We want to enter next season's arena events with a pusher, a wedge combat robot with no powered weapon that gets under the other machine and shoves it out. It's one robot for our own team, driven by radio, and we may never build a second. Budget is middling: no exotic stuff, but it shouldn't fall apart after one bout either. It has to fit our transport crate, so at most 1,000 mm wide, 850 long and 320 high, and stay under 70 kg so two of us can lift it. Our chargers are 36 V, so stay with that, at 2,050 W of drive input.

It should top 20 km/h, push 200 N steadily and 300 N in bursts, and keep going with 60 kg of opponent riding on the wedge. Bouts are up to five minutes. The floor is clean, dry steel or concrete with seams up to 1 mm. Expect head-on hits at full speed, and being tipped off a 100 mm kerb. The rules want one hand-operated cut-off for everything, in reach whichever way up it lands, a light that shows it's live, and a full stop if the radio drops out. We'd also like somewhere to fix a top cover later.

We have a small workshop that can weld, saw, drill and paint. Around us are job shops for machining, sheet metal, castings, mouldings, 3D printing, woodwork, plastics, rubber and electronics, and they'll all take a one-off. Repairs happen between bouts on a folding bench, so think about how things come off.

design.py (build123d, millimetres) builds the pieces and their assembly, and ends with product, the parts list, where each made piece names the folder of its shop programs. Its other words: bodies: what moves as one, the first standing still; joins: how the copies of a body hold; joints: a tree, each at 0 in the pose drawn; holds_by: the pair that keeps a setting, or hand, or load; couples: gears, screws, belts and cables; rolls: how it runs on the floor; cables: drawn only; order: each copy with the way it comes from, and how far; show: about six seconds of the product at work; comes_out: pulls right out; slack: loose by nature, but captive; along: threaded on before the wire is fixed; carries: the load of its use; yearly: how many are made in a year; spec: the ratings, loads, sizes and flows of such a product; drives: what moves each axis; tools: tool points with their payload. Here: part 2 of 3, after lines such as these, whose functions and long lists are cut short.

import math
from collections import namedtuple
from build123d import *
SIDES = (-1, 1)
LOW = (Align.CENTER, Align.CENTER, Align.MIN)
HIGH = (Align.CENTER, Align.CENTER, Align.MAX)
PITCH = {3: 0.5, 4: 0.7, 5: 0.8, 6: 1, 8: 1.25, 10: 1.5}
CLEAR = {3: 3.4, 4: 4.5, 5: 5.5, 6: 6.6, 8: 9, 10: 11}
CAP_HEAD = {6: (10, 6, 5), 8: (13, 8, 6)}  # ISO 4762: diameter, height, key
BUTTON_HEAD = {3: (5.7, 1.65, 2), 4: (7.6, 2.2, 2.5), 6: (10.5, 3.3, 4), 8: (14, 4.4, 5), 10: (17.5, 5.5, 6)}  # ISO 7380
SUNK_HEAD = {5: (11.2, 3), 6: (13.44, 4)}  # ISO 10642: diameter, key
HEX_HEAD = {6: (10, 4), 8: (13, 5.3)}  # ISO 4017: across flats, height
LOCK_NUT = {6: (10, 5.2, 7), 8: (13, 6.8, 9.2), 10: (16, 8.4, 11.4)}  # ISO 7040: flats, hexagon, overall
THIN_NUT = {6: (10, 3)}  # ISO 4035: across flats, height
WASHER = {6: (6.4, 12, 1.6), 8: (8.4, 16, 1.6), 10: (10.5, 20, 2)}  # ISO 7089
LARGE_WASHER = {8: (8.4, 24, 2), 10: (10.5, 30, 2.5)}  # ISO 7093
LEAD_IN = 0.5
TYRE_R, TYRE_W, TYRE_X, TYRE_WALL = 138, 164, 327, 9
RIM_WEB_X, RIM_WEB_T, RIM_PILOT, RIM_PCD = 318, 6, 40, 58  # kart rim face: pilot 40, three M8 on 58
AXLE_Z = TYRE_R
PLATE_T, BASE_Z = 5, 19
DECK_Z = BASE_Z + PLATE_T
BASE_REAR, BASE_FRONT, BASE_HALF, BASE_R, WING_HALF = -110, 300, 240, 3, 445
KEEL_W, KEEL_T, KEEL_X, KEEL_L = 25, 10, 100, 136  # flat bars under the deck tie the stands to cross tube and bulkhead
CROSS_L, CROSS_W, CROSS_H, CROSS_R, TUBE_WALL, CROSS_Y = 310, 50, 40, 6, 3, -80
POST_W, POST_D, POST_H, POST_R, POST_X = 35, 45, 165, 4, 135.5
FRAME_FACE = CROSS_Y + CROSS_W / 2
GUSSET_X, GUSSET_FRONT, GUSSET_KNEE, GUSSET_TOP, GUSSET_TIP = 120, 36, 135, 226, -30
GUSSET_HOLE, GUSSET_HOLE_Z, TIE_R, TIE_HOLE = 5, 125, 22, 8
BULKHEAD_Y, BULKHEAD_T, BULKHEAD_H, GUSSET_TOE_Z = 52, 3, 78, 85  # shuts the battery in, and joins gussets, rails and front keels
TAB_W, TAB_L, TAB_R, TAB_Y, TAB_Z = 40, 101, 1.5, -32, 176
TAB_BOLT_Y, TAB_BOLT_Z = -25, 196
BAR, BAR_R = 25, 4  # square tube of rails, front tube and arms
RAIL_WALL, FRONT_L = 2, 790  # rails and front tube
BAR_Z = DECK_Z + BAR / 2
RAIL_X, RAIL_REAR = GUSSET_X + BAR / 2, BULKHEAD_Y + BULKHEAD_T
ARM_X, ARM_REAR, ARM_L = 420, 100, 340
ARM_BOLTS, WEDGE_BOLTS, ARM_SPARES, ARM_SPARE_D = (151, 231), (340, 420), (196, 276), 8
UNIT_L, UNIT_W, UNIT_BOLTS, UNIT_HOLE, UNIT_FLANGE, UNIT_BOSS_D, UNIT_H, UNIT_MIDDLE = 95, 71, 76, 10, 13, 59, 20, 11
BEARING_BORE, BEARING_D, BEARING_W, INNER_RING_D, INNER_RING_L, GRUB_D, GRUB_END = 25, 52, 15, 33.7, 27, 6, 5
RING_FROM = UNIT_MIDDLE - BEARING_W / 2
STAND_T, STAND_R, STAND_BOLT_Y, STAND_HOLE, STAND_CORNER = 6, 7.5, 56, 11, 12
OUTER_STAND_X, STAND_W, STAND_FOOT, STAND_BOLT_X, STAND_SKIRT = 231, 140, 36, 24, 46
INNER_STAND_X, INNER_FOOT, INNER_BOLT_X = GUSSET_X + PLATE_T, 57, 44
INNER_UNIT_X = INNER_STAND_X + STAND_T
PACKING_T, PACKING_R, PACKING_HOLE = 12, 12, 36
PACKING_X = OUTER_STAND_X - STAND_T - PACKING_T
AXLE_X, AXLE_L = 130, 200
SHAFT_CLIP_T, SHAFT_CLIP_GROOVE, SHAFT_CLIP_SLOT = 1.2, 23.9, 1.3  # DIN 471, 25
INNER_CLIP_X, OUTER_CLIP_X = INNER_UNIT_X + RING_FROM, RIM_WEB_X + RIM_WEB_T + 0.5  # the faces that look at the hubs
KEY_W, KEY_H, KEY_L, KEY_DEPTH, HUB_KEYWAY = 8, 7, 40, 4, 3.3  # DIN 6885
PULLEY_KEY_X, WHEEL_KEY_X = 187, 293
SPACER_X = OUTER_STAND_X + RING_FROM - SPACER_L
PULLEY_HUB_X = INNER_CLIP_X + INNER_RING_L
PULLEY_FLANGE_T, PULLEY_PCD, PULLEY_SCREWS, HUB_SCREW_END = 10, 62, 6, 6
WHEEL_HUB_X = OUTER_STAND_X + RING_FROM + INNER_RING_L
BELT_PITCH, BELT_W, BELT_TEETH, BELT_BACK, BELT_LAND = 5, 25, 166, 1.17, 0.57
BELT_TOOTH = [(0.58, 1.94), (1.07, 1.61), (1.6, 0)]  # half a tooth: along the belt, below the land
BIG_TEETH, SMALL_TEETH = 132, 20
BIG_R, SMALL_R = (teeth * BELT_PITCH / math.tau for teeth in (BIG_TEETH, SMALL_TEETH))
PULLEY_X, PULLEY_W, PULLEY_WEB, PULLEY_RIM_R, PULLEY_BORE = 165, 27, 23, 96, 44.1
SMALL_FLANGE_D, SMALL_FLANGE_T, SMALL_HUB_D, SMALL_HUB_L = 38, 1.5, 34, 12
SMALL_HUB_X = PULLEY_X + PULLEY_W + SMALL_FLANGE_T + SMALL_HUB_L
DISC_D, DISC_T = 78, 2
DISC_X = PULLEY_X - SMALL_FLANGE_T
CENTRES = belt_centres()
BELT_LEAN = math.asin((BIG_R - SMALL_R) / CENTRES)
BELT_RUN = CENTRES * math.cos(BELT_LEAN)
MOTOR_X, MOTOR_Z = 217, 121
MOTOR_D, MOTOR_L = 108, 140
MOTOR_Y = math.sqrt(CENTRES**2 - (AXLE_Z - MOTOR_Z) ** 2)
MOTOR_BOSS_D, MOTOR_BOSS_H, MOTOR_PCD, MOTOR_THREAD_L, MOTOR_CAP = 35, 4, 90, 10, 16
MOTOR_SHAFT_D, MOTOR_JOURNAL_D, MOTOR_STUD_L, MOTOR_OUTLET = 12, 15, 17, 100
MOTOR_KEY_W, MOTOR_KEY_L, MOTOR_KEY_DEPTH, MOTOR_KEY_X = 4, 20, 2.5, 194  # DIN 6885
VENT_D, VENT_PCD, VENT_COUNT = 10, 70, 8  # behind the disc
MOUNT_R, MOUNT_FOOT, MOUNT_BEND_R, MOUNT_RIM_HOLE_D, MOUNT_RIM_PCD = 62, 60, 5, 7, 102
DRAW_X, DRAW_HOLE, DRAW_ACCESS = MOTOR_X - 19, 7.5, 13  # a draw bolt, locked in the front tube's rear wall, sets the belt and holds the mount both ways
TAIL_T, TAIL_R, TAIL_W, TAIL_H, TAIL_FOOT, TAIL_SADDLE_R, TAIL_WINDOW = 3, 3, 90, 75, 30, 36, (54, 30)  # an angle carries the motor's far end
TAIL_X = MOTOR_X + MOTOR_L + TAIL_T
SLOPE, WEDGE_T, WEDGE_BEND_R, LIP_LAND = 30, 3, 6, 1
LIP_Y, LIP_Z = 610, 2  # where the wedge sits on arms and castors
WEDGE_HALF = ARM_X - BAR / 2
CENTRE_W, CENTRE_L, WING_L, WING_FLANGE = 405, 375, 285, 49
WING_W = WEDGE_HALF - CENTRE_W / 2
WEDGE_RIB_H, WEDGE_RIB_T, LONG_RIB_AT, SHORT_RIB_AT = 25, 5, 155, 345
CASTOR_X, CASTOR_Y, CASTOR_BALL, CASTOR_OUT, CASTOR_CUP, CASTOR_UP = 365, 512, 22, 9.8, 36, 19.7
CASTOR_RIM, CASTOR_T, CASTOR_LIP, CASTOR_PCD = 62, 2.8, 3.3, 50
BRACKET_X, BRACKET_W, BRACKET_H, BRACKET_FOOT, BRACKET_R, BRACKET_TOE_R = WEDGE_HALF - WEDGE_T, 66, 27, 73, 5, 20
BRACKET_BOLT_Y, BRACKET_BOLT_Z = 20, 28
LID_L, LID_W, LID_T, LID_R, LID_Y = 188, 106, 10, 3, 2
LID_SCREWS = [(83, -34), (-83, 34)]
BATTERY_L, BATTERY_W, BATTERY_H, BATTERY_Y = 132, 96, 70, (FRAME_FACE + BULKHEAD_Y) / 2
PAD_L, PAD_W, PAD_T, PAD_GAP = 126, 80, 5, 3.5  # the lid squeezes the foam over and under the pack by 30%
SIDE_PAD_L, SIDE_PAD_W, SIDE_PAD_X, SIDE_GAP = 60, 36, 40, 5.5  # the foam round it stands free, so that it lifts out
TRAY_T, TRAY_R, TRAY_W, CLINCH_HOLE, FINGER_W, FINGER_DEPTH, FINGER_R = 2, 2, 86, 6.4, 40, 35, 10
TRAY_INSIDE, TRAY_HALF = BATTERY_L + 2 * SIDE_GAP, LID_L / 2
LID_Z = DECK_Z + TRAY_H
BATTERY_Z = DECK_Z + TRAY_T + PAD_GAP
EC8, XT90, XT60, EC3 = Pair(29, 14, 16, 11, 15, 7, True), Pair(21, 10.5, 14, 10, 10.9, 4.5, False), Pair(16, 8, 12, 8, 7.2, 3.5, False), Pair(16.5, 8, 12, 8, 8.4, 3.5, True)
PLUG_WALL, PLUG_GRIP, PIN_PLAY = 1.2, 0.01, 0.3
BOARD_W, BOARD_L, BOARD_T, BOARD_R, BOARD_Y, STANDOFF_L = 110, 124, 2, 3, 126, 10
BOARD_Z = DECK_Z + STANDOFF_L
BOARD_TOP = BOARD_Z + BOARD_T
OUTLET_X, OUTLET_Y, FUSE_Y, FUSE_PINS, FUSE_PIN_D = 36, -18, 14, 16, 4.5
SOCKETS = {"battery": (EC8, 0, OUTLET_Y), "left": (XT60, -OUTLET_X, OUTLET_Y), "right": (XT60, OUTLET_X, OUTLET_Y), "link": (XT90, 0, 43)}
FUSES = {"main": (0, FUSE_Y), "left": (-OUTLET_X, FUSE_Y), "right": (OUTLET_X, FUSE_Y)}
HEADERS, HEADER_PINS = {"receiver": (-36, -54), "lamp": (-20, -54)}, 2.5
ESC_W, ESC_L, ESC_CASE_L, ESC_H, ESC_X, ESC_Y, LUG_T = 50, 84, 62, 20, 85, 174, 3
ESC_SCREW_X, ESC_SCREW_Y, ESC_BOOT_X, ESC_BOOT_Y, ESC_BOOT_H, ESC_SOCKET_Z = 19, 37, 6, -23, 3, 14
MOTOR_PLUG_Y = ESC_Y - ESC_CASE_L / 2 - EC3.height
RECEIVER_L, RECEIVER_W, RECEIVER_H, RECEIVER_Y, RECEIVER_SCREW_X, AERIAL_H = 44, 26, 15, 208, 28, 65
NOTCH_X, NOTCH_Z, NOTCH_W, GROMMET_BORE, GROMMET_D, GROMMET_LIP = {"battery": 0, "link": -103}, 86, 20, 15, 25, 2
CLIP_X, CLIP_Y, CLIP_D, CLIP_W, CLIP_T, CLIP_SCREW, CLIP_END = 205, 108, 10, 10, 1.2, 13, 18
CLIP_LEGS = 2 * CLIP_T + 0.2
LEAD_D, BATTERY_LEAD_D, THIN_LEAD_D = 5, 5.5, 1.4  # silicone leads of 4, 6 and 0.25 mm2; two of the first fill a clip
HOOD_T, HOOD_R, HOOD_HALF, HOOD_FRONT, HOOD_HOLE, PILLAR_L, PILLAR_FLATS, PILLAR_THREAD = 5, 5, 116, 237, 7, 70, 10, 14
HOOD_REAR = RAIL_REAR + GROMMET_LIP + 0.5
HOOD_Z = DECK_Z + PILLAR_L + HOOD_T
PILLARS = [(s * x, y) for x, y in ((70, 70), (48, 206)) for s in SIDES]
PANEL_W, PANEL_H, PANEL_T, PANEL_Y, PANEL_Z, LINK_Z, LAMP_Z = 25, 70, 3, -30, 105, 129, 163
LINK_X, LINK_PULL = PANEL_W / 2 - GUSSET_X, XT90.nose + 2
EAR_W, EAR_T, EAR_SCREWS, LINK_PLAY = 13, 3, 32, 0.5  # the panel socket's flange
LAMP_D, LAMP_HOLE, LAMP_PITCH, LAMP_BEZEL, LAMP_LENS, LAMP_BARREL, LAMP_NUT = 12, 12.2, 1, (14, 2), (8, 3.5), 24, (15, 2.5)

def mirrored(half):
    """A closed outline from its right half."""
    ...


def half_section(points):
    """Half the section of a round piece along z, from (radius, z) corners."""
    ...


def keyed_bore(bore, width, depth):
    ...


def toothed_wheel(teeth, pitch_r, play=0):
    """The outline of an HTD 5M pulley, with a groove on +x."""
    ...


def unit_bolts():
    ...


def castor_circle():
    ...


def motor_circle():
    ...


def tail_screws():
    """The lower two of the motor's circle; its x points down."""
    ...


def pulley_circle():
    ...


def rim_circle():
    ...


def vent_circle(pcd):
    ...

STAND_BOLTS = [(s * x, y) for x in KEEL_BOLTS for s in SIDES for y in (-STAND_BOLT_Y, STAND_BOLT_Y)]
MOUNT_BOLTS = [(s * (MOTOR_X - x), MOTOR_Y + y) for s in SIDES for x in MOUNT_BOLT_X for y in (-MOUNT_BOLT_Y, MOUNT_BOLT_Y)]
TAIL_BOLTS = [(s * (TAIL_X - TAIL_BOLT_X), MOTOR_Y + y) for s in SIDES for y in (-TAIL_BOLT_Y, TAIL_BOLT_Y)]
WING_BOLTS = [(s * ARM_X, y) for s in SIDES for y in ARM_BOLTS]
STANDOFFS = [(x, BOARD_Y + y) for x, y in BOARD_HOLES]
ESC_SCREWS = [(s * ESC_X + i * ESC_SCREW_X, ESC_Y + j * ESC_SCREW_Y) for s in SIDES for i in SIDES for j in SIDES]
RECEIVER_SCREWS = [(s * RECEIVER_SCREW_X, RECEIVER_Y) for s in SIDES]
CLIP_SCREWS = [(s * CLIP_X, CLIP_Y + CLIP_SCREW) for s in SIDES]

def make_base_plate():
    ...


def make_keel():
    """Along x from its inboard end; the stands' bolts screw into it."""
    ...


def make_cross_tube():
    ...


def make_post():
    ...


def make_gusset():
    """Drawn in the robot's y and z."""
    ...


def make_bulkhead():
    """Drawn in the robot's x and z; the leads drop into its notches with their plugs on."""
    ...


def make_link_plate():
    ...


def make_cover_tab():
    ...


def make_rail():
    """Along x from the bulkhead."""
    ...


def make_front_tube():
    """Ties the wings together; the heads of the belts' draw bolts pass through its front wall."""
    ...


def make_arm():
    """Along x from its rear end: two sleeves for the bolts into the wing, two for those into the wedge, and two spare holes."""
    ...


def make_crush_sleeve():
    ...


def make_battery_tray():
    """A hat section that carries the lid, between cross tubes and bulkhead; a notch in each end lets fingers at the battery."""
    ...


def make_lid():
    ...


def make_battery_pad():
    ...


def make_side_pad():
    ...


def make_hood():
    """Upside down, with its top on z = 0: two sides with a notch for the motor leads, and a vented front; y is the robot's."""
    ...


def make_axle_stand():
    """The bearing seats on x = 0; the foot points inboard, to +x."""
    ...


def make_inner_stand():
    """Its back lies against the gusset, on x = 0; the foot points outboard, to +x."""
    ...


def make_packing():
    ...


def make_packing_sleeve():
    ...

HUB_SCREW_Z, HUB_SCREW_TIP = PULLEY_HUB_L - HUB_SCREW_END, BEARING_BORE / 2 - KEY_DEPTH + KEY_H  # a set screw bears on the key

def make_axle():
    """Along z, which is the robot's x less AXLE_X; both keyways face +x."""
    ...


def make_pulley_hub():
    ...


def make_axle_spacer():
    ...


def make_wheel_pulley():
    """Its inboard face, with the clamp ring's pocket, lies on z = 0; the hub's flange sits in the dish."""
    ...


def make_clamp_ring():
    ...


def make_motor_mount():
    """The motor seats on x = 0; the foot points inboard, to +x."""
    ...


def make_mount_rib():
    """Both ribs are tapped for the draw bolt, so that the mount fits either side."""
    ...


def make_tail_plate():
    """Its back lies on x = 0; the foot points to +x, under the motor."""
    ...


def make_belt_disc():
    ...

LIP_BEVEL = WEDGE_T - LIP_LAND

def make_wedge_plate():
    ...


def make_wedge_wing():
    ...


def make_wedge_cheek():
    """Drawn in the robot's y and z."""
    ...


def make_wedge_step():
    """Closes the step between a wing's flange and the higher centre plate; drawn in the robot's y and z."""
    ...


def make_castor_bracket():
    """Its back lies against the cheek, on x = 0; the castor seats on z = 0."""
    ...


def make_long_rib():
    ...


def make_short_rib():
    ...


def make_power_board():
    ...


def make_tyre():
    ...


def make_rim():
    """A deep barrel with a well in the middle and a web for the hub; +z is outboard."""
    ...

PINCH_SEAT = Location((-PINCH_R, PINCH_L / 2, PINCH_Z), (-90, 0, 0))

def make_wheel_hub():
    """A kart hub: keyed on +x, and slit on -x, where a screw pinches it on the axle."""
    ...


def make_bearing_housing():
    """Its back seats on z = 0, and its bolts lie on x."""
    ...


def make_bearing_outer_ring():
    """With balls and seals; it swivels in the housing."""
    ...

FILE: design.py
def make_bearing_inner_ring():
    """Two grub screws in its long end lock it on the axle; they are drawn as dimples"""
    with BuildPart() as ring:
        with Locations((0, 0, RING_FROM)):
            Cylinder(INNER_RING_D / 2, INNER_RING_L, align=LOW)
        Hole(BEARING_BORE / 2)
        chamfer(ring.edges().filter_by(GeomType.CIRCLE), LEAD_IN)
        with PolarLocations(INNER_RING_D / 2, 2, 120, 240):
            with Locations(Location((0, 0, RING_FROM + INNER_RING_L - GRUB_END), (0, 90, 0))):
                Cylinder(GRUB_D / 2, 2, mode=Mode.SUBTRACT)
    return ring.part


BALL_Z = CASTOR_BALL / 2 - CASTOR_OUT


def make_castor_housing():
    """Its flange seats on z = 0."""
    mouth = math.sqrt(CASTOR_BALL**2 / 4 - (BALL_Z + CASTOR_LIP) ** 2)
    with BuildPart() as housing:
        Cylinder(CASTOR_CUP / 2, CASTOR_UP, align=LOW)
        fillet(housing.edges().group_by(Axis.Z)[-1], 4)
        Cylinder(CASTOR_RIM / 2, CASTOR_T, align=HIGH)
        Cone(mouth + 0.9, CASTOR_CUP / 2 + 0.5, CASTOR_LIP, align=HIGH)
        with Locations((0, 0, BALL_Z)):
            Sphere(CASTOR_BALL / 2 + 0.1, mode=Mode.SUBTRACT)
        with castor_circle():
            Hole(CLEAR[4] / 2)
    return housing.part


def make_castor_ball():
    with BuildPart() as ball:
        with Locations((0, 0, BALL_Z)):
            Sphere(CASTOR_BALL / 2)
    return ball.part


# ---------------------------------------------------------------- bought: motor, pulley and belt


def make_motor():
    """Can with magnets and two end caps; its face lies on z = 0, the shaft points to +z, the leads leave to +x."""
    r, bore, magnets = MOTOR_D / 2, MOTOR_JOURNAL_D / 2 + 0.05, 40
    back, cap = -MOTOR_L, MOTOR_CAP
    outside = [(MOTOR_BOSS_D / 2 - LEAD_IN, MOTOR_BOSS_H), (MOTOR_BOSS_D / 2, MOTOR_BOSS_H - LEAD_IN), (MOTOR_BOSS_D / 2, 0), (r - 2, 0), (r, -2), (r, -cap), (r - 1, -cap), (r - 1, back + cap), (r, back + cap), (r, back + 4), (r - 4, back), (0, back)]
    inside = [(0, back + 4), (bore, back + 4), (bore, back + 14), (r - 5, back + 14), (r - 5, back + 44), (magnets, back + 44), (magnets, -cap - 8), (r - 5, -cap - 8), (r - 5, -14), (bore, -14), (bore, MOTOR_BOSS_H)]
    with BuildPart() as motor:
        revolve(half_section([*outside, *inside]), Axis.Z)
        with motor_circle():
            Hole(6 / 2, MOTOR_THREAD_L)
        with Locations(Location((0, 0, back), (180, 0, 0))):
            with tail_screws():
                Hole(6 / 2, MOTOR_THREAD_L)
        with vent_circle(VENT_PCD):
            Hole(VENT_D / 2, cap)
        with Locations((r, 0, -MOTOR_OUTLET)):
            Box(8, 12, 18)  # lead outlet
    return motor.part


def make_motor_rotor():
    """Shaft, armature and commutator; the shaft ends in a keyed seat and an M8 stud."""
    journal, seat, shoulder, end = MOTOR_JOURNAL_D / 2, MOTOR_SHAFT_D / 2 - 0.01, MOTOR_X - SMALL_HUB_X, MOTOR_X - DISC_X - LEAD_IN
    inside = [(0, -135), (journal, -135), (journal, -125.8), (10, -125.8), (10, -122), (17, -122), (17, -106), (32, -104), (32, -94), (39, -94), (39, -26), (32, -26), (32, -18), (10, -18), (10, -14.2), (journal, -14.2)]
    outside = [(journal, shoulder), (seat, shoulder), (seat, end), (4, end), (4, end + MOTOR_STUD_L), (0, end + MOTOR_STUD_L)]
    with BuildPart() as rotor:
        revolve(half_section([*inside, *outside]), Axis.Z)
        with BuildSketch(Plane.YZ.offset(MOTOR_SHAFT_D / 2 - MOTOR_KEY_DEPTH)):
            with Locations((0, MOTOR_X - MOTOR_KEY_X)):
                SlotOverall(MOTOR_KEY_L, MOTOR_KEY_W, rotation=90)
        extrude(amount=MOTOR_KEY_W, mode=Mode.SUBTRACT)
    return rotor.part


SET_SCREW_TIPS = {0: MOTOR_SHAFT_D / 2 - MOTOR_KEY_DEPTH + MOTOR_KEY_W, 90: MOTOR_SHAFT_D / 2}  # on the key, on the shaft
SET_SCREW_L = 8


def make_motor_pulley():
    """The hub's end lies on z = 0."""
    teeth = SMALL_HUB_L + SMALL_FLANGE_T
    with BuildPart() as pulley:
        Cylinder(SMALL_HUB_D / 2, SMALL_HUB_L, align=LOW)
        with Locations((0, 0, SMALL_HUB_L), (0, 0, teeth + PULLEY_W)):
            Cylinder(SMALL_FLANGE_D / 2, SMALL_FLANGE_T, align=LOW)
        extrude(Plane.XY.offset(teeth) * toothed_wheel(SMALL_TEETH, SMALL_R), PULLEY_W)
        extrude(keyed_bore(MOTOR_SHAFT_D, MOTOR_KEY_W, 1.8), 2 * PULLEY_W, mode=Mode.SUBTRACT)
        for turn in SET_SCREW_TIPS:
            with Locations(Location((0, 0, SMALL_HUB_L / 2), (0, 0, turn)) * Rotation(0, 90, 0)):
                Cylinder(5 / 2, SMALL_HUB_D, align=LOW, mode=Mode.SUBTRACT)  # M5
    return pulley.part


def on_belt(s, h):
    """The point s along the belt, clockwise from where it leaves the large pulley, and h outside the pitch line."""
    a, wrap = BELT_LEAN, SMALL_R * (math.pi - 2 * BELT_LEAN)
    if s < BELT_RUN:
        return (BIG_R + h) * math.sin(a) + s * math.cos(a), (BIG_R + h) * math.cos(a) - s * math.sin(a)
    s -= BELT_RUN
    if s < wrap:
        t = math.pi / 2 - a - s / SMALL_R
        return CENTRES + (SMALL_R + h) * math.cos(t), (SMALL_R + h) * math.sin(t)
    s -= wrap
    if s < BELT_RUN:
        return CENTRES + (SMALL_R + h) * math.sin(a) - s * math.cos(a), -(SMALL_R + h) * math.cos(a) - s * math.sin(a)
    t = a - math.pi / 2 - (s - BELT_RUN) / BIG_R
    return (BIG_R + h) * math.cos(t), (BIG_R + h) * math.sin(t)


def make_belt():
    """The large pulley turns about z, the small one lies along +x."""
    tooth = mirrored([(-u, -BELT_LAND - depth) for u, depth in reversed(BELT_TOOTH)])
    (x1, y1), (x2, y2) = on_belt(0, BELT_BACK), on_belt(BELT_RUN, BELT_BACK)
    with BuildPart() as belt:
        with BuildSketch():
            with BuildLine():
                Line((x1, y1), (x2, y2))
                ThreePointArc((x2, y2), (CENTRES + SMALL_R + BELT_BACK, 0), (x2, -y2))
                Line((x2, -y2), (x1, -y1))
                ThreePointArc((x1, -y1), (-BIG_R - BELT_BACK, 0), (x1, y1))
            make_face()
            Polygon(*[on_belt((k + 0.5) * BELT_PITCH + u, h) for k in range(BELT_TEETH) for u, h in tooth][::-1], align=None, mode=Mode.SUBTRACT)
        extrude(amount=BELT_W, dir=(0, 0, 1))
    return belt.part


# ---------------------------------------------------------------- bought: electrics


def make_battery():
    with BuildPart() as battery:
        Box(BATTERY_L, BATTERY_W, BATTERY_H, align=LOW)
        fillet(battery.edges(), 3)
    return battery.part


def make_controller():
    """Case on a flange, with fins and a fan; the supply leads leave by boots on top, plus on -x, and the motor plugs in at the rear."""
    fan, fins = 40, 5
    with BuildPart() as controller:
        with BuildSketch():
            RectangleRounded(ESC_W, ESC_L, 4)
            with GridLocations(2 * ESC_SCREW_X, 2 * ESC_SCREW_Y, 2, 2):
                Circle(CLEAR[4] / 2, mode=Mode.SUBTRACT)
        extrude(amount=LUG_T)
        Box(ESC_W - 4, ESC_CASE_L, ESC_H, align=LOW)
        with Locations((0, 8, ESC_H)):
            with GridLocations(4.75, 0, 9, 1):
                Box(2, fan, fins, align=LOW)
        with BuildSketch(Plane((0, 8, ESC_H + fins))):
            RectangleRounded(fan, fan, 3)
            Circle(fan / 2 - 1.5, mode=Mode.SUBTRACT)
            Circle(9)
            with PolarLocations(13.5, 7):
                Rectangle(13, 2, rotation=25)
        extrude(amount=10)
        with Locations(*[(s * ESC_BOOT_X, ESC_BOOT_Y, ESC_H) for s in SIDES]):
            Cylinder(3.5, ESC_BOOT_H, align=LOW)
        with Locations(Location((0, -ESC_CASE_L / 2, ESC_SOCKET_Z), (90, 0, 90))):
            add(socket_shell(EC3))
    return controller.part


def make_receiver():
    with BuildPart() as receiver:
        with BuildSketch():
            SlotCenterToCenter(2 * RECEIVER_SCREW_X, 12)
            with GridLocations(2 * RECEIVER_SCREW_X, 0, 2, 1):
                Circle(CLEAR[4] / 2, mode=Mode.SUBTRACT)
        extrude(amount=LUG_T)
        Box(RECEIVER_L, RECEIVER_W, RECEIVER_H, align=LOW)
        with Locations((-16, -8, 0)):
            Cylinder(1.5, AERIAL_H, align=LOW)
        with Locations((0, 5, RECEIVER_H)):
            with GridLocations(10, 0, 3, 1):
                Box(3, 8, 8, align=LOW)  # servo plugs: left channel, supply, right channel
    return receiver.part


def plug_outline(pair, inset=0):
    """Its pins lie on y, plus ahead. Two cut corners key an XT pair, one round barrel an EC pair."""
    with BuildSketch() as outline:
        Rectangle(pair.width - 2 * inset, pair.length - 2 * inset)
        minus = outline.vertices().group_by(Axis.Y)[0]
        if pair.barrels:
            fillet(minus, 0.45 * pair.width - inset)
        else:
            chamfer(minus, 0.2 * pair.width)
    return outline.sketch


def socket_shell(pair):
    with BuildPart() as shell:
        extrude(plug_outline(pair), pair.height)
        extrude(Plane.XY.offset(pair.height) * plug_outline(pair, PLUG_WALL), -pair.nose, mode=Mode.SUBTRACT)
    return shell.part


def make_socket(pair):
    with BuildPart() as socket:
        add(socket_shell(pair))
        with GridLocations(0, pair.pins, 1, 2):
            Cylinder(pair.pin_d / 2, BOARD_T + 2, align=HIGH)
    return socket.part


def make_link_socket():
    """Its flange seats on z = 0."""
    with BuildPart() as socket:
        with BuildSketch():
            SlotCenterToCenter(EAR_SCREWS, EAR_W, rotation=90)
            with GridLocations(0, EAR_SCREWS, 1, 2):
                Circle(CLEAR[3] / 2, mode=Mode.SUBTRACT)
            add(plug_outline(XT90), mode=Mode.SUBTRACT)
        extrude(amount=EAR_T)
        with Locations((0, 0, EAR_T - XT90.height)):
            add(socket_shell(XT90))
    return socket.part


def make_plug(pair):
    with BuildPart() as plug:
        extrude(plug_outline(pair), pair.height)
        extrude(plug_outline(pair, PLUG_WALL - PLUG_GRIP), -pair.nose)
    return plug.part


def make_link():
    """A plug whose pins are bridged by a loop of wire to pull it by."""
    with BuildPart() as link:
        add(make_plug(XT90))
        with Locations((0, 0, XT90.height + 11)):
            Torus(13, BATTERY_LEAD_D / 2, rotation=(0, 90, 0))
    return link.part


def make_power_lamp():
    """Its bezel seats on z = 0."""
    with BuildPart() as lamp:
        Cylinder(LAMP_LENS[0] / 2, LAMP_LENS[1], align=LOW)
        fillet(lamp.edges().group_by(Axis.Z)[-1], 1.4)
        Cylinder(LAMP_BEZEL[0] / 2, LAMP_BEZEL[1], align=LOW)
        Cylinder(LAMP_D / 2, LAMP_BARREL, align=HIGH)
    return lamp.part


def make_fuse():
    """A MAXI blade in its holder."""
    with BuildPart() as fuse:
        Box(12, 32, 18, align=LOW)
        Box(9, 29, 32, align=LOW)
        with GridLocations(0, FUSE_PINS, 1, 2):
            Cylinder(FUSE_PIN_D / 2, BOARD_T + 2, align=HIGH)
    return fuse.part


def make_grommet():
    """Open to +y; the wall lies from z = 0 up."""
    reach = DECK_Z + BULKHEAD_H - NOTCH_Z
    outside = [(GROMMET_D, -GROMMET_LIP, GROMMET_LIP), (NOTCH_W, 0, BULKHEAD_T), (GROMMET_D, BULKHEAD_T, GROMMET_LIP)]
    with BuildPart() as grommet:
        for width, start, thickness in outside:
            with BuildSketch(Plane.XY.offset(start)):
                Circle(width / 2)
                Rectangle(width, reach, align=(Align.CENTER, Align.MIN))
                with Locations((0, reach)):
                    SlotCenterToCenter(2 * reach, GROMMET_BORE, rotation=90, mode=Mode.SUBTRACT)
            extrude(amount=thickness)
    return grommet.part


def make_cable_clip():
    """A band round leads that run along y; its screw lies to +x."""
    loop, bend = (CLIP_D + CLIP_T) / 2, 1 + CLIP_T / 2
    centre, leg = loop + CLIP_T / 2, CLIP_LEGS - CLIP_T / 2
    fall = math.degrees(math.asin((centre - leg - bend) / (loop + bend)))
    knee = (loop + bend) * math.cos(math.radians(fall))
    with BuildPart() as clip:
        with BuildLine(Plane.XZ) as path:
            Line((CLIP_END, CLIP_T / 2), (0, CLIP_T / 2))
            CenterArc((0, centre), loop, -90, -270 - fall)
            CenterArc((knee, leg + bend), bend, 180 - fall, 90 + fall)
            Line((knee, leg), (CLIP_END, leg))
        with BuildSketch(Plane((CLIP_END, 0, CLIP_T / 2), x_dir=(0, 1, 0), z_dir=(-1, 0, 0))):
            Rectangle(CLIP_W, CLIP_T)
        sweep(path=path.line)
        with Locations((CLIP_SCREW, 0)):
            Hole(4.4 / 2)
        fillet(clip.edges().filter_by(Axis.Z).group_by(Axis.X)[-1], 0.4 * CLIP_W)
    return clip.part


# ---------------------------------------------------------------- bought: standard parts


def make_ring(bore, outside, width):
    """A washer."""
    with BuildPart() as ring:
        Cylinder(outside / 2, width, align=LOW)
        Hole(bore / 2)
    return ring.part


def make_shaft_circlip():
    inner, lug, back, hole, wide, gap = SHAFT_CLIP_GROOVE / 2, 4.4, 3, 2, 4, 4.2
    apart = (gap + wide) / 2
    with BuildPart() as clip:
        with BuildSketch() as flat:
            with Locations((0, 0.2 * back)):
                Circle(inner + 0.8 * back)
            with Locations(*[(s * apart, -0.6 * inner) for s in SIDES]):
                Rectangle(wide, inner + lug, align=(Align.CENTER, Align.MAX))
            Circle(inner + lug, mode=Mode.INTERSECT)
            Circle(inner, mode=Mode.SUBTRACT)
            Rectangle(gap, inner + 2 * lug, align=(Align.CENTER, Align.MAX), mode=Mode.SUBTRACT)
            fillet(flat.vertices(), 0.15 * back)
            with Locations(*[(s * apart, -math.sqrt((inner + lug - hole) ** 2 - apart**2)) for s in SIDES]):
                Circle(hole / 2, mode=Mode.SUBTRACT)
        extrude(amount=SHAFT_CLIP_T)
    return clip.part


def make_key(width, height, length, edge):
    """It stands on z = 0 and lies along x."""
    with BuildPart() as key:
        with BuildSketch():
            SlotOverall(length, width)
        extrude(amount=height)
        chamfer(key.edges().filter_by(Plane.XY), edge)
    return key.part


def shank(d, length):
    return [(0, -length), (0.4 * d, -length), (d / 2, 0.1 * d - length)]


def socket_screw(outline, key, top, depth):
    with BuildPart() as screw:
        revolve(half_section(outline), Axis.Z)
        with BuildSketch(Plane.XY.offset(top)):
            RegularPolygon(key / 2, 6, major_radius=False)
        extrude(amount=-depth, mode=Mode.SUBTRACT)
    return screw.part


def make_cap_screw(d, length):
    head, high, key = CAP_HEAD[d]
    return socket_screw([*shank(d, length), (d / 2, 0), (head / 2, 0), (head / 2, 0.9 * high), (0.45 * head, high), (0, high)], key, high, 0.55 * high)


def make_button_screw(d, length):
    head, high, key = BUTTON_HEAD[d]
    dome = [(head / 2, 0), (head / 2, 0.15 * high), (0.45 * head, 0.45 * high), (0.36 * head, 0.78 * high), (0.25 * head, high), (0, high)]
    return socket_screw([*shank(d, length), (d / 2, 0), *dome], key, high, 0.6 * high)


def make_sunk_screw(d, length):
    head, key = SUNK_HEAD[d]
    return socket_screw([*shank(d, length), (d / 2, (d - head) / 2), (head / 2, 0), (0, 0)], key, 0, 0.4 * d)


def make_set_screw(d, length):
    return socket_screw([*shank(d, length), (d / 2, 0), (0, 0)], d / 2, 0, 0.4 * length)


def hexagon(flats, high):
    """A hexagon with turned-off corners."""
    r, c = 0.58 * flats, 0.06 * flats
    with BuildPart() as block:
        with BuildSketch():
            RegularPolygon(flats / 2, 6, major_radius=False)
        extrude(amount=high)
        revolve(half_section([(0, 0), (0.49 * flats, 0), (r, c), (r, high - c), (0.49 * flats, high), (0, high)]), Axis.Z, mode=Mode.INTERSECT)
    return block.part


def make_hex_bolt(d, length):
    with BuildPart() as bolt:
        add(hexagon(*HEX_HEAD[d]))
        revolve(half_section([*shank(d, length), (d / 2, 0), (0, 0)]), Axis.Z)
    return bolt.part


def make_lock_nut(d):
    flats, high, overall = LOCK_NUT[d]
    with BuildPart() as nut:
        add(hexagon(flats, high))
        with Locations((0, 0, high)):
            Cone(0.47 * flats, 0.4 * flats, overall - high, align=LOW)
        Hole(d / 2)
    return nut.part


def make_hexagon_nut(d, flats, high):
    """A plain nut, or a pillar."""
    with BuildPart() as nut:
        add(hexagon(flats, high))
        Hole(d / 2)
    return nut.part


def make_standoff():
    flats = 5.5
    with BuildPart() as standoff:
        Cylinder(0.59 * flats, STANDOFF_L, align=LOW)
        chamfer(standoff.edges().filter_by(GeomType.CIRCLE), 0.08 * flats)
        with BuildSketch():
            RegularPolygon(flats / 2, 6, major_radius=False, rotation=30)
        extrude(amount=STANDOFF_L, mode=Mode.INTERSECT)
        Hole(3 / 2)
    return standoff.part


def make_clinch_nut():
    with BuildPart() as nut:
        Cylinder(8.7 / 2, 2, align=LOW)
        Cylinder(CLINCH_HOLE / 2, 0.9, align=HIGH)
        Hole(5 / 2)
    return nut.part


# ---------------------------------------------------------------- places

DRIVE_TILT = -math.degrees(math.asin((AXLE_Z - MOTOR_Z) / CENTRES))
BELT_LEAVES = DRIVE_TILT + 90 - math.degrees(BELT_LEAN)
WHEEL_TURN = BELT_LEAVES + 360 / BIG_TEETH * 3.5  # the pulleys' grooves meet the belt's teeth
ROTOR_TURN = BELT_LEAVES + 360 / SMALL_TEETH * (BELT_RUN / BELT_PITCH % 1 + 1.5)
WEDGE = Location((0, LIP_Y, LIP_Z), (-SLOPE, 0, 0)) * Location((0, 0, -LIP_BEVEL))


def across(x, y, z, way, turn=0):
    """Its z lies along way * x, and its x is turned up from the robot's y."""
    return Plane((x, y, z), x_dir=(0, math.cos(math.radians(turn)), math.sin(math.radians(turn))), z_dir=(way, 0, 0)).location


def outward(x, y=0, z=AXLE_Z, turn=0):
    return [across(s * x, y, z, s, turn) for s in SIDES]


def inward(x, y=0, z=AXLE_Z, turn=0):
    return [across(s * x, y, z, -s, turn) for s in SIDES]


def upright(x, t, y=0, z=0, turn=0):
    """Both copies of a plate that stands from x to x + t, the same way round."""
    return [across(s * (x + t / 2) - t / 2, y, z, 1, turn) for s in SIDES]


def on_axle(x):
    return outward(x, turn=WHEEL_TURN)


def on_rotor(x):
    return inward(x, MOTOR_Y, MOTOR_Z, ROTOR_TURN)


def around(places, spots):
    return [place * spot for place in places for spot in spots]


def above(points, z):
    return [Location((x, y, z)) for x, y in points]


def beneath(points, z):
    return [Location((x, y, z), (180, 0, 0)) for x, y in points]


def astern(x, y, z):
    """Its z points to the tail, and its y up."""
    return Location((x, y, z), (90, 0, 0))


def footed(x, y, z, way):
    """Both copies of an angle whose back lies at x and whose foot points outboard (1) or inboard (-1)."""
    return [Location((s * x, y, z), (0, 0, 90 - 90 * s * way)) for s in SIDES]


def on_board(*names):
    return [(SOCKETS[name][1], BOARD_Y + SOCKETS[name][2]) for name in names]


def copies(places, piece):
    return [place * piece for place in places]


if __name__ == "__main__":
    washer = {d: make_ring(*WASHER[d]) for d in WASHER}
    shim = {d: WASHER[d][2] for d in WASHER}
    nut = {d: make_lock_nut(d) for d in LOCK_NUT}
    inner_units, outer_units = outward(INNER_UNIT_X, turn=90), outward(OUTER_STAND_X)
    on_flange = lambda lift: [at * Location((0, 0, UNIT_FLANGE + lift)) for at in unit_bolts()]
    mounts = footed(MOTOR_X, MOTOR_Y, DECK_Z, -1)
    ribs = [Location((PLATE_T, y, PLATE_T), (90, 0, 0)) for y in (PLATE_T - MOUNT_R, MOUNT_R)]
    draw_bolts = lambda y, way: [Location((s * DRAW_X, y, BAR_Z), (-90 * way, 0, 0)) for s in SIDES]
    set_screws = [Location((0, 0, SMALL_HUB_L / 2), (0, 0, turn)) * Location((tip + SET_SCREW_L, 0, 0), (0, 90, 0)) for turn, tip in SET_SCREW_TIPS.items()]
    hub_screw = Location((HUB_SCREW_TIP + SET_SCREW_L, 0, HUB_SCREW_Z), (0, 90, 0))
    key_floor, motor_key_floor = ([Location((r, 0, 0), (0, 90, 0))] for r in (BEARING_BORE / 2 - KEY_DEPTH, MOTOR_SHAFT_D / 2 - MOTOR_KEY_DEPTH))
    lid_screws = [(x, LID_Y + y) for x, y in LID_SCREWS]
    fuses = {name: Location((x, BOARD_Y + y, BOARD_TOP)) for name, (x, y) in FUSES.items()}
    crush_sleeves = above(WING_BOLTS, BAR_Z) + [place for y in WEDGE_BOLTS for place in outward(ARM_X, y, BAR_Z)]
    side_pads = inward(TRAY_INSIDE / 2, LID_Y, LID_Z - FINGER_DEPTH - SIDE_PAD_W / 2)
    side_pads += [Location((s * SIDE_PAD_X, y, BATTERY_Z + BATTERY_H / 2), (90 * way, 0, 90)) for y, way in ((FRAME_FACE, -1), (BULKHEAD_Y, 1)) for s in SIDES]
    wedge_bolts = lambda facing, x: [place for y in WEDGE_BOLTS for place in facing(x, y, BAR_Z)]
    castors = footed(CASTOR_X, CASTOR_Y, CASTOR_OUT, -1)

    assembly = Compound(children=[
        Location((0, 0, BASE_Z)) * make_base_plate(),  # Base plate-1
        *copies([place for s in SIDES for place in footed(KEEL_X, s * STAND_BOLT_Y, BASE_Z - KEEL_T / 2, 1)], make_keel()),  # Keel
        *copies([Location((0, CROSS_Y, DECK_Z + CROSS_H * (k + 0.5))) for k in range(2)], make_cross_tube()),  # Cross tube
        *copies(above([(s * POST_X, FRAME_FACE - POST_D / 2) for s in SIDES], DECK_Z + 2 * CROSS_H), make_post()),  # Post
        *copies(upright(GUSSET_X, PLATE_T), make_gusset()),  # Gusset
        astern(0, RAIL_REAR, 0) * make_bulkhead(),  # Bulkhead-1
        astern(LINK_X, PANEL_Y + PANEL_T, 0) * make_link_plate(),  # Link plate-1
        *copies([Location((s * RAIL_X, RAIL_REAR, BAR_Z), (0, 0, 90)) for s in SIDES], make_rail()),  # Rail
        Location((0, BASE_FRONT - BAR / 2, BAR_Z)) * make_front_tube(),  # Front tube-1
        Location((0, LID_Y, DECK_Z)) * make_battery_tray(),  # Battery tray-1
        *copies(beneath(lid_screws, LID_Z - TRAY_T), make_clinch_nut()),  # Clinch nut
        *copies(upright(GUSSET_X - PLATE_T, PLATE_T, TAB_Y, TAB_Z), make_cover_tab()),  # Cover tab
        *copies(outward(GUSSET_X + PLATE_T, TAB_BOLT_Y, TAB_BOLT_Z) + inward(GUSSET_X - PLATE_T, TAB_BOLT_Y, TAB_BOLT_Z), washer[8]),  # Tab washer
        *copies(outward(GUSSET_X + PLATE_T + shim[8], TAB_BOLT_Y, TAB_BOLT_Z), make_hex_bolt(8, 25)),  # Tab bolt
        *copies(inward(GUSSET_X - PLATE_T - shim[8], TAB_BOLT_Y, TAB_BOLT_Z), nut[8]),  # Tab nut

        *copies(footed(INNER_STAND_X, 0, DECK_Z, 1), make_inner_stand()),  # Inner stand
        *copies(footed(OUTER_STAND_X, 0, DECK_Z, -1), make_axle_stand()),  # Axle stand
        *copies(above(STAND_BOLTS, DECK_Z + STAND_T), washer[8]),  # Stand washer
        *copies(above(STAND_BOLTS, DECK_Z + STAND_T + shim[8]), make_button_screw(8, 20)),  # Stand bolt
        *copies(inward(GUSSET_X, TIE_R), washer[6]),  # Tie washer
        *copies(inward(GUSSET_X - shim[6], TIE_R), make_hex_bolt(6, 12)),  # Tie bolt
        *copies(upright(PACKING_X, PACKING_T, 0, AXLE_Z), make_packing()),  # Packing
        *copies(around(outward(PACKING_X), unit_bolts()), make_packing_sleeve()),  # Packing sleeve
        *copies(inner_units + outer_units, make_bearing_housing()),  # Bearing housing
        *copies(inner_units + outer_units, make_bearing_outer_ring()),  # Bearing outer ring
        *copies(on_axle(INNER_UNIT_X) + on_axle(OUTER_STAND_X), make_bearing_inner_ring()),  # Bearing inner ring
        *copies(around(inner_units + outer_units, on_flange(0)) + around(inward(PACKING_X), unit_bolts()), washer[8]),  # Housing washer
        *copies(around(inner_units, on_flange(shim[8])), make_cap_screw(8, 20)),  # Inner screw
        *copies(around(inward(PACKING_X - shim[8]), unit_bolts()), make_button_screw(8, 45)),  # Housing screw
        *copies(around(outer_units, on_flange(shim[8])), nut[8]),  # Housing nut

        *copies(on_axle(AXLE_X), make_axle()),  # Axle
        *copies(on_axle(INNER_CLIP_X - SHAFT_CLIP_T) + on_axle(OUTER_CLIP_X), make_shaft_circlip()),  # Shaft circlip

        *copies(around(on_axle(PULLEY_KEY_X), key_floor), make_key(KEY_W, KEY_H, KEY_L, 0.3)),  # Pulley key
        *copies(on_axle(PULLEY_HUB_X), make_pulley_hub()),  # Pulley hub
        *copies(around(on_axle(PULLEY_HUB_X), [hub_screw]), make_set_screw(5, SET_SCREW_L)),  # Hub screw
        *copies(on_axle(PULLEY_X), make_wheel_pulley()),  # Wheel pulley
        *copies(on_axle(PULLEY_X), make_clamp_ring()),  # Clamp ring
        *copies(around(inward(PULLEY_X, turn=WHEEL_TURN), pulley_circle()), make_sunk_screw(6, 35)),  # Pulley screw
        *copies(on_axle(SPACER_X), make_axle_spacer()),  # Axle spacer
        *copies(around(on_axle(WHEEL_KEY_X), key_floor), make_key(KEY_W, KEY_H, KEY_L, 0.3)),  # Wheel key
        *copies(on_axle(WHEEL_HUB_X), make_wheel_hub()),  # Wheel hub
        *copies(around(on_axle(WHEEL_HUB_X), [PINCH_SEAT]), make_cap_screw(8, 30)),  # Pinch screw
        *copies(on_axle(TYRE_X), make_rim()),  # Rim
        *copies([across(s * TYRE_X, 0, AXLE_Z, -1) for s in SIDES], make_tyre()),  # Tyre
        *copies(around(on_axle(RIM_WEB_X + RIM_WEB_T), rim_circle()), make_cap_screw(8, 20)),  # Rim screw

        *copies(mounts, make_motor_mount()),  # Motor mount
        *copies(around(mounts, ribs), make_mount_rib()),  # Mount rib
        *copies(beneath(MOUNT_BOLTS, BASE_Z), make_button_screw(6, 30)),  # Mount bolt
        *copies(above(MOUNT_BOLTS, DECK_Z + PLATE_T) + above(TAIL_BOLTS, DECK_Z + TAIL_T), washer[6]),  # Mount washer
        *copies(above(MOUNT_BOLTS, DECK_Z + PLATE_T + shim[6]) + above(TAIL_BOLTS, DECK_Z + TAIL_T + shim[6]), nut[6]),  # Mount nut
        *copies(footed(TAIL_X, MOTOR_Y, DECK_Z, -1), make_tail_plate()),  # Tail plate
        *copies(beneath(TAIL_BOLTS, BASE_Z), make_button_screw(6, 20)),  # Tail bolt
        *copies(draw_bolts(BASE_FRONT - BAR + RAIL_WALL + shim[6], 1), make_cap_screw(6, 30)),  # Draw bolt
        *copies(draw_bolts(BASE_FRONT - BAR + RAIL_WALL, 1), washer[6]),  # Draw washer
        *copies(draw_bolts(BASE_FRONT - BAR, -1), make_hexagon_nut(6, *THIN_NUT[6])),  # Draw nut
        *copies(inward(MOTOR_X, MOTOR_Y, MOTOR_Z, -90), make_motor()),  # Motor
        *copies(around(inward(MOTOR_X - PLATE_T, MOTOR_Y, MOTOR_Z), motor_circle()) + around(outward(TAIL_X, MOTOR_Y, MOTOR_Z, -90), tail_screws()), make_cap_screw(6, 12)),  # Motor screw
        *copies(on_rotor(MOTOR_X), make_motor_rotor()),  # Motor rotor
        *copies(around(on_rotor(MOTOR_KEY_X), motor_key_floor), make_key(MOTOR_KEY_W, MOTOR_KEY_W, MOTOR_KEY_L, 0.2)),  # Motor key
        *copies(on_rotor(SMALL_HUB_X), make_motor_pulley()),  # Motor pulley
        *copies(around(on_rotor(SMALL_HUB_X), set_screws), make_set_screw(5, SET_SCREW_L)),  # Set screw
        *copies(on_rotor(DISC_X), make_belt_disc()),  # Belt disc
        *copies(on_rotor(DISC_X - DISC_T), make_ring(*LARGE_WASHER[8])),  # Disc washer
        *copies(on_rotor(DISC_X - DISC_T - LARGE_WASHER[8][2]), nut[8]),  # Disc nut
        *copies(upright(PULLEY_X + (PULLEY_W - BELT_W) / 2, BELT_W, 0, AXLE_Z, DRIVE_TILT), make_belt()),  # Belt

        *copies(above([(0, LID_Y)], DECK_Z + TRAY_T) + above([(0, LID_Y)], LID_Z - PAD_T), make_battery_pad()),  # Battery pad
        *copies(side_pads, make_side_pad()),  # Side pad
        Location((0, BATTERY_Y, BATTERY_Z)) * make_battery(),  # Battery-1
        Location((0, LID_Y, LID_Z)) * make_lid(),  # Lid-1
        *copies(above(lid_screws, LID_Z + LID_T), make_sunk_screw(5, 16)),  # Lid screw
        *copies(above(STANDOFFS, DECK_Z), make_standoff()),  # Standoff
        *copies(beneath(STANDOFFS, BASE_Z), make_button_screw(3, 10)),  # Standoff screw
        Location((0, BOARD_Y, BOARD_Z)) * make_power_board(),  # Power board-1
        *copies(above(STANDOFFS, BOARD_TOP), make_button_screw(3, 6)),  # Board screw
        *copies(above(on_board("battery"), BOARD_TOP), make_socket(EC8)),  # Battery socket
        *copies(above(on_board("battery"), BOARD_TOP + EC8.height), make_plug(EC8)),  # Battery plug
        *copies(above(on_board("link"), BOARD_TOP), make_socket(XT90)),  # Socket
        *copies(above(on_board("link"), BOARD_TOP + XT90.height), make_plug(XT90)),  # Plug
        *copies(above(on_board("left", "right"), BOARD_TOP), make_socket(XT60)),  # Supply socket
        *copies(above(on_board("left", "right"), BOARD_TOP + XT60.height), make_plug(XT60)),  # Supply plug
        *copies([Location((s * ESC_X, MOTOR_PLUG_Y, DECK_Z + ESC_SOCKET_Z), (90, 0, 90)) for s in SIDES], make_plug(EC3)),  # Motor plug
        fuses["main"] * make_fuse(),  # Main fuse-1
        *copies([fuses["left"], fuses["right"]], make_fuse()),  # Branch fuse
        *copies(above([(s * ESC_X, ESC_Y) for s in SIDES], DECK_Z), make_controller()),  # Speed controller
        Location((0, RECEIVER_Y, DECK_Z)) * make_receiver(),  # Receiver-1
        *copies([Location((s * CLIP_X, CLIP_Y, DECK_Z), (0, 0, 90)) for s in SIDES], make_cable_clip()),  # Cable clip
        *copies(above(ESC_SCREWS + RECEIVER_SCREWS, DECK_Z + LUG_T) + above(CLIP_SCREWS, DECK_Z + CLIP_LEGS), make_button_screw(4, 8)),  # Deck screw
        *copies([astern(x, RAIL_REAR, NOTCH_Z) for x in NOTCH_X.values()], make_grommet()),  # Grommet
        *copies(above(PILLARS, DECK_Z), make_hexagon_nut(6, PILLAR_FLATS, PILLAR_L)),  # Pillar
        Location((0, 0, HOOD_Z), (0, 180, 0)) * make_hood(),  # Hood-1
        *copies(above(PILLARS, HOOD_Z), washer[6]),  # Hood washer
        *copies(beneath(PILLARS, BASE_Z) + above(PILLARS, HOOD_Z + shim[6]), make_button_screw(6, 16)),  # Pillar screw
        astern(LINK_X, PANEL_Y, LINK_Z) * make_link_socket(),  # Link socket-1
        *copies([astern(LINK_X, PANEL_Y - EAR_T, LINK_Z + s * EAR_SCREWS / 2) for s in SIDES], make_button_screw(3, 6)),  # Socket screw
        astern(LINK_X, PANEL_Y - EAR_T, LINK_Z) * make_link(),  # Safety link-1
        astern(LINK_X, PANEL_Y, LAMP_Z) * make_power_lamp(),  # Power lamp-1
        astern(LINK_X, PANEL_Y + PANEL_T + LAMP_NUT[1], LAMP_Z) * make_hexagon_nut(LAMP_D, *LAMP_NUT),  # Lamp nut-1

        *copies([Location((s * ARM_X, ARM_REAR, BAR_Z), (0, 0, 90)) for s in SIDES], make_arm()),  # Arm
        *copies(crush_sleeves, make_crush_sleeve()),  # Crush sleeve
        *copies(beneath(WING_BOLTS, BASE_Z), washer[10]),  # Wing washer
        *copies(beneath(WING_BOLTS, BASE_Z - shim[10]), make_button_screw(10, 55)),  # Arm bolt
        *copies(above(WING_BOLTS, DECK_Z + BAR), make_ring(*LARGE_WASHER[10])),  # Arm washer
        *copies(above(WING_BOLTS, DECK_Z + BAR + LARGE_WASHER[10][2]), nut[10]),  # Arm nut
        WEDGE * make_wedge_plate(),  # Wedge plate-1
        *copies([WEDGE * Location((s * (WEDGE_HALF - WING_W / 2), 0, 0)) for s in SIDES], make_wedge_wing()),  # Wedge wing
        *copies(upright(WEDGE_HALF - WEDGE_T, WEDGE_T), make_wedge_cheek()),  # Wedge cheek
        *copies(upright(CENTRE_W / 2 - WEDGE_T, WEDGE_T), make_wedge_step()),  # Wedge step
        WEDGE * Location((0, -LONG_RIB_AT, -WEDGE_RIB_H / 2)) * make_long_rib(),  # Long rib-1
        WEDGE * Location((0, -SHORT_RIB_AT, -WEDGE_RIB_H / 2)) * make_short_rib(),  # Short rib-1
        *copies(wedge_bolts(outward, ARM_X + BAR / 2), make_button_screw(10, 45)),  # Wedge bolt
        *copies(wedge_bolts(inward, WEDGE_HALF - WEDGE_T), washer[10]),  # Wedge washer
        *copies(wedge_bolts(inward, WEDGE_HALF - WEDGE_T - shim[10]), nut[10]),  # Wedge nut
        *copies(footed(BRACKET_X, CASTOR_Y, CASTOR_OUT, -1), make_castor_bracket()),  # Castor bracket
        *copies([place for s in SIDES for place in outward(WEDGE_HALF, CASTOR_Y + s * BRACKET_BOLT_Y, BRACKET_BOLT_Z)], make_button_screw(6, 10)),  # Bracket screw
        *copies(castors, make_castor_housing()),  # Castor housing
        *copies(castors, make_castor_ball()),  # Castor ball
        *copies(around(around(castors, castor_circle()), beneath([(0, 0)], -CASTOR_T)), make_button_screw(4, 8)),  # Castor screw
    ])


# ---------------------------------------------------------------- product


def named(piece, *numbers):
    return [f"{piece}-{n}" for n in numbers]


def every(piece, count):
    return named(piece, *range(1, count + 1))


def share(piece, each, n):
    """The copies of side n, 1 left and 2 right, where a side has each of them."""
    return named(piece, *range((n - 1) * each + 1, n * each + 1))


def put(names, way=None, travel=None):
    step = {"put": [names] if isinstance(names, str) else names}
    return step if way is None else {**step, "from": list(way), "travel": travel}


def thread(d, start, end, male=False, pitch=None):
    return {"male": male, "d": d, "pitch": pitch or PITCH[d], "from": list(start), "to": list(end)}


def made(material, finish, *names):
    return {name: {"folder": name.lower().replace(" ", "_"), "material": material, "finish": finish} for name in names}


def standard(size, *names, **more):
    return {name: {"bought": size, **more} for name in names}


def unit(name, material, finish, grams, **more):
    return {"bought": name, "material": material, "finish": finish, "grams": grams, **more}


UP, DOWN, AHEAD, BEHIND = (0, 0, 1), (0, 0, -1), (0, 1, 0), (0, -1, 0)
SIDE_NAMES = {1: "left", 2: "right"}
PRIMER = "#8a5d4b paint"
KART_WHEEL = "kart wheel, 11 x 6.00-5 rain tyre on a 5 inch aluminium rim with valve"
MOTOR = "brushed permanent-magnet DC motor 36 V 800 W, 2750 rpm, 2.8 N m, 28.5 A, 108 x 140, with self-resetting thermal cut-out"
BEARING_UNIT = "self-aligning oval flanged bearing unit SBLF205, shaft 25, bolts 76 apart, with grub screws"
CASTOR = "ball castor 22, flange 62 with 3 screws, steel ball, 130 kg"
LAMP = "panel indicator lamp 12 mm, LED, 5 V DC, red"
RATIO = BIG_TEETH / SMALL_TEETH
VOLTS, RATED_AMPS, LIMIT_AMPS = 36, 28.5, 45
MOTOR_TORQUE, MOTOR_PEAK, MOTOR_RPM, BELT_EFFICIENCY = 2.8, 4.4, 2750, 0.96  # N m at the rated current and at the limit


def wheel_body(n):
    singles = ("Axle", "Pulley key", "Pulley hub", "Hub screw", "Wheel pulley", "Clamp ring", "Axle spacer", "Wheel key", "Wheel hub", "Pinch screw", "Rim", "Tyre")
    return [*(f"{piece}-{n}" for piece in singles), *named("Bearing inner ring", n, n + 2), *named("Shaft circlip", n, n + 2),
            *share("Pulley screw", PULLEY_SCREWS, n), *share("Rim screw", 3, n)]


def rotor_body(n):
    return [*(f"{piece}-{n}" for piece in ("Motor rotor", "Motor key", "Motor pulley", "Belt disc", "Disc washer", "Disc nut")), *share("Set screw", 2, n)]


def arm_sleeves(n):
    """The two upright sleeves of an arm, then the two that lie across."""
    return 2 * n - 1, 2 * n, n + 4, n + 6


def side_joins(n):
    """MIG welds of frame, motor mount, arm and wedge, circlips and the wheel's hub, on one side. The beads aren't drawn"""
    welds = [("Post", "Cross tube-2"), ("Gusset", f"Post-{n}"), ("Gusset", "Base plate-1"), ("Gusset", "Cross tube-2"), ("Gusset", "Bulkhead-1"),
             ("Rail", "Base plate-1"), ("Rail", "Bulkhead-1"), ("Rail", "Front tube-1"),
             *[("Motor mount", rib) for rib in share("Mount rib", 2, n)],
             ("Wedge wing", "Wedge plate-1"), ("Wedge wing", "Long rib-1"), ("Wedge cheek", f"Wedge wing-{n}"), ("Wedge cheek", "Long rib-1"),
             ("Wedge step", "Wedge plate-1"), ("Wedge step", f"Wedge wing-{n}"), ("Wedge step", "Short rib-1")]
    return [*([f"{piece}-{n}", other, "weld"] for piece, other in welds),
            *([keel, "Base plate-1", "weld"] for keel in named("Keel", n, n + 2)),  # along both edges
            *([sleeve, f"Arm-{n}", "weld"] for sleeve in named("Crush sleeve", *arm_sleeves(n))),  # dressed flush
            [f"Clinch nut-{n}", "Battery tray-1", "press"],  # clinched: the sheet flows into the nut's undercut
            *([clip, f"Axle-{n}", "snap"] for clip in named("Shaft circlip", n, n + 2)), [f"Wheel hub-{n}", f"Axle-{n}", "clamp"]]


def drive_steps(n):
    """One side's drive, from the gusset outward."""
    s, side = SIDES[n - 1], SIDE_NAMES[n]
    out, back = (s, 0, 0), (-s, 0, 0)
    radial = lambda turn: (0, math.cos(math.radians(turn)), math.sin(math.radians(turn)))
    one = lambda piece, k=0: f"{piece}-{n + k}"
    two = lambda piece, k=0: share(piece, 2, n + k)
    bearing = lambda k: [one(piece, k) for piece in ("Bearing housing", "Bearing outer ring", "Bearing inner ring")]
    return [
        {"group": f"{side} axle", "steps": [put(one("Axle")), put(bearing(0), back, 40), put(one("Shaft circlip"), back, 10), put(one("Inner stand"), back, 40),
                                            put(two("Housing washer"), out, 15), put(two("Inner screw"), out, 25)]},
        put(f"@{side} axle", UP, 260),
        put(one("Tie washer"), back, 10), put(one("Tie bolt"), back, 20), put(two("Stand washer"), UP, 10), put(two("Stand bolt"), UP, 25),
        put(one("Cover tab"), UP, 100), put(one("Tab washer"), out, 10), put(one("Tab bolt"), out, 30), put(one("Tab washer", 2), back, 20), put(one("Tab nut"), back, 20),
        {"group": f"{side} pulley", "steps": [put(one("Pulley hub")), put(one("Wheel pulley"), back, 35), put(one("Clamp ring"), back, 15),
                                              put(share("Pulley screw", PULLEY_SCREWS, n), back, 45)]},
        put(one("Pulley key"), radial(WHEEL_TURN), 10), put(f"@{side} pulley", out, 200), put(one("Hub screw"), radial(WHEEL_TURN), 12), put(one("Axle spacer"), out, 130),
        {"group": f"{side} motor", "steps": [put(one("Motor mount")), put(two("Mount rib"), back, 60), put([one("Motor"), one("Motor rotor")], out, 80),
                                             put(share("Motor screw", 4, n), back, 20), put(one("Tail plate"), out, 40), put(two("Motor screw", 4), out, 20)]},
        put(f"@{side} motor", UP, 260),
        put(share("Mount bolt", 4, n), DOWN, 35), put(two("Tail bolt"), DOWN, 25),  # tightened once the draw bolt has pulled the belt taut
        *(put(names, UP, 22) for piece in ("Mount washer", "Mount nut") for names in (share(piece, 4, n), two(piece, 4))),
        put(one("Draw washer"), AHEAD, 30), put(one("Draw nut"), UP, 25), put(one("Draw bolt"), AHEAD, 55),
        put(one("Motor key"), radial(ROTOR_TURN), 8), put(one("Motor pulley"), back, 65),
        *[put(screw, radial(ROTOR_TURN - s * turn), 15) for screw, turn in zip(two("Set screw"), SET_SCREW_TIPS)],
        {"put": [one("Belt")], "in_place": "wound"},  # endless: it is looped over both pulleys while the mount stands back
        put(one("Belt disc"), back, 20), put(one("Disc washer"), back, 20), put(one("Disc nut"), back, 20),
        {"group": f"{side} outer stand", "steps": [put(one("Axle stand")), put(one("Packing"), back, 30), put(two("Packing sleeve"), back, 20), put(bearing(2), out, 20),
                                                   put(two("Housing washer", 4), back, 10), put(two("Housing screw"), back, 50),
                                                   put(two("Housing washer", 2), out, 20), put(two("Housing nut"), out, 20)]},
        put(f"@{side} outer stand", out, 140),
        put(two("Stand washer", 2), UP, 10), put(two("Stand bolt", 2), UP, 25),  # then the grub screws of both bearings
        put(one("Wheel key"), radial(WHEEL_TURN), 10), put(one("Wheel hub"), out, 75), put(one("Pinch screw"), radial(WHEEL_TURN + s * 90), 35), put(one("Shaft circlip", 2), out, 10),
        put([one("Rim"), one("Tyre")], out, 200), put(share("Rim screw", 3, n), out, 90),
    ]


def wedge_steps(n):
    """One side's arm and castor, while the wedge lies on its back."""
    s, side, sleeves = SIDES[n - 1], SIDE_NAMES[n], named("Crush sleeve", *arm_sleeves(n))
    out, back = (s, 0, 0), (-s, 0, 0)
    two = lambda piece: named(piece, n, n + 2)
    return [
        {"group": f"{side} arm", "steps": [put(f"Arm-{n}"), put(sleeves[:2], UP, 30), put(sleeves[2:], out, 30)]},
        put(f"@{side} arm", out, 40), put(two("Wedge bolt"), out, 50), put(two("Wedge washer"), back, 25), put(two("Wedge nut"), back, 25),
        {"group": f"{side} castor", "steps": [put(f"Castor bracket-{n}"), put([f"Castor housing-{n}", f"Castor ball-{n}"], DOWN, 30), put(share("Castor screw", 3, n), DOWN, 12)]},
        put(f"@{side} castor", DOWN, 50), put(two("Bracket screw"), out, 15),
    ]


def lead(d, colour, *points):
    return {"d": d, "finish": f"{colour} rubber", "through": [["frame", list(at), list(way)] for at, way in points]}


def pin_top(socket, pole):
    (x, y), pair = on_board(socket)[0], SOCKETS[socket][0]
    return x, y + pole * pair.pins / 2, BOARD_TOP + 2 * pair.height


def header_pin(header, pole):
    x, y = HEADERS[header]
    return x - pole * HEADER_PINS / 2, BOARD_Y + y, BOARD_TOP


def battery_lead(pole, colour):
    (x, y, z), lane = pin_top("battery", pole), pole * (BATTERY_LEAD_D + 0.3) / 2
    return lead(BATTERY_LEAD_D, colour, ((lane, BATTERY_Y + BATTERY_W / 2, NOTCH_Z), AHEAD), ((lane, y - NOTCH_Z + z, NOTCH_Z), AHEAD), ((x, y, z), DOWN))


def link_lead(pole, colour):
    (x, y, z), lane, turn = pin_top("link", pole), NOTCH_X["link"] - pole * (BATTERY_LEAD_D + 0.3) / 2, 25
    return lead(BATTERY_LEAD_D, colour, ((LINK_X, PANEL_Y - EAR_T + XT90.height, LINK_Z + pole * XT90.pins / 2), AHEAD),
                ((lane, BULKHEAD_Y - 5, NOTCH_Z), AHEAD), ((lane, y - turn, NOTCH_Z), AHEAD),
                ((lane + turn, y, NOTCH_Z), (1, 0, 0)), ((x - NOTCH_Z + z, y, NOTCH_Z), (1, 0, 0)), ((x, y, z), DOWN))


def lamp_lead(pole, colour):
    lane, high = NOTCH_X["link"] + pole, NOTCH_Z + 4
    return lead(THIN_LEAD_D, colour, ((LINK_X + 2 * pole, PANEL_Y + LAMP_BARREL, LAMP_Z), AHEAD), ((lane, BULKHEAD_Y - 8, high + 2), AHEAD), ((lane, HOOD_REAR + 4, high), AHEAD),
                ((lane + 30, 84 - pole, high), (1, 0, 0)), ((-36, 76 - pole, high - 12), (1, -0.2, -0.8)), (header_pin("lamp", pole), DOWN))


def supply_lead(n, pole, colour):
    start = pin_top(SIDE_NAMES[n], pole)
    end = (SIDES[n - 1] * ESC_X - pole * ESC_BOOT_X, ESC_Y + ESC_BOOT_Y, DECK_Z + ESC_H + ESC_BOOT_H)
    level = (end[0] - start[0], end[1] - start[1], 0)
    return lead(LEAD_D, colour, (start, UP), (((start[0] + end[0]) / 2, (start[1] + end[1]) / 2, start[2] + 24 - 3 * pole), level), (end, DOWN))
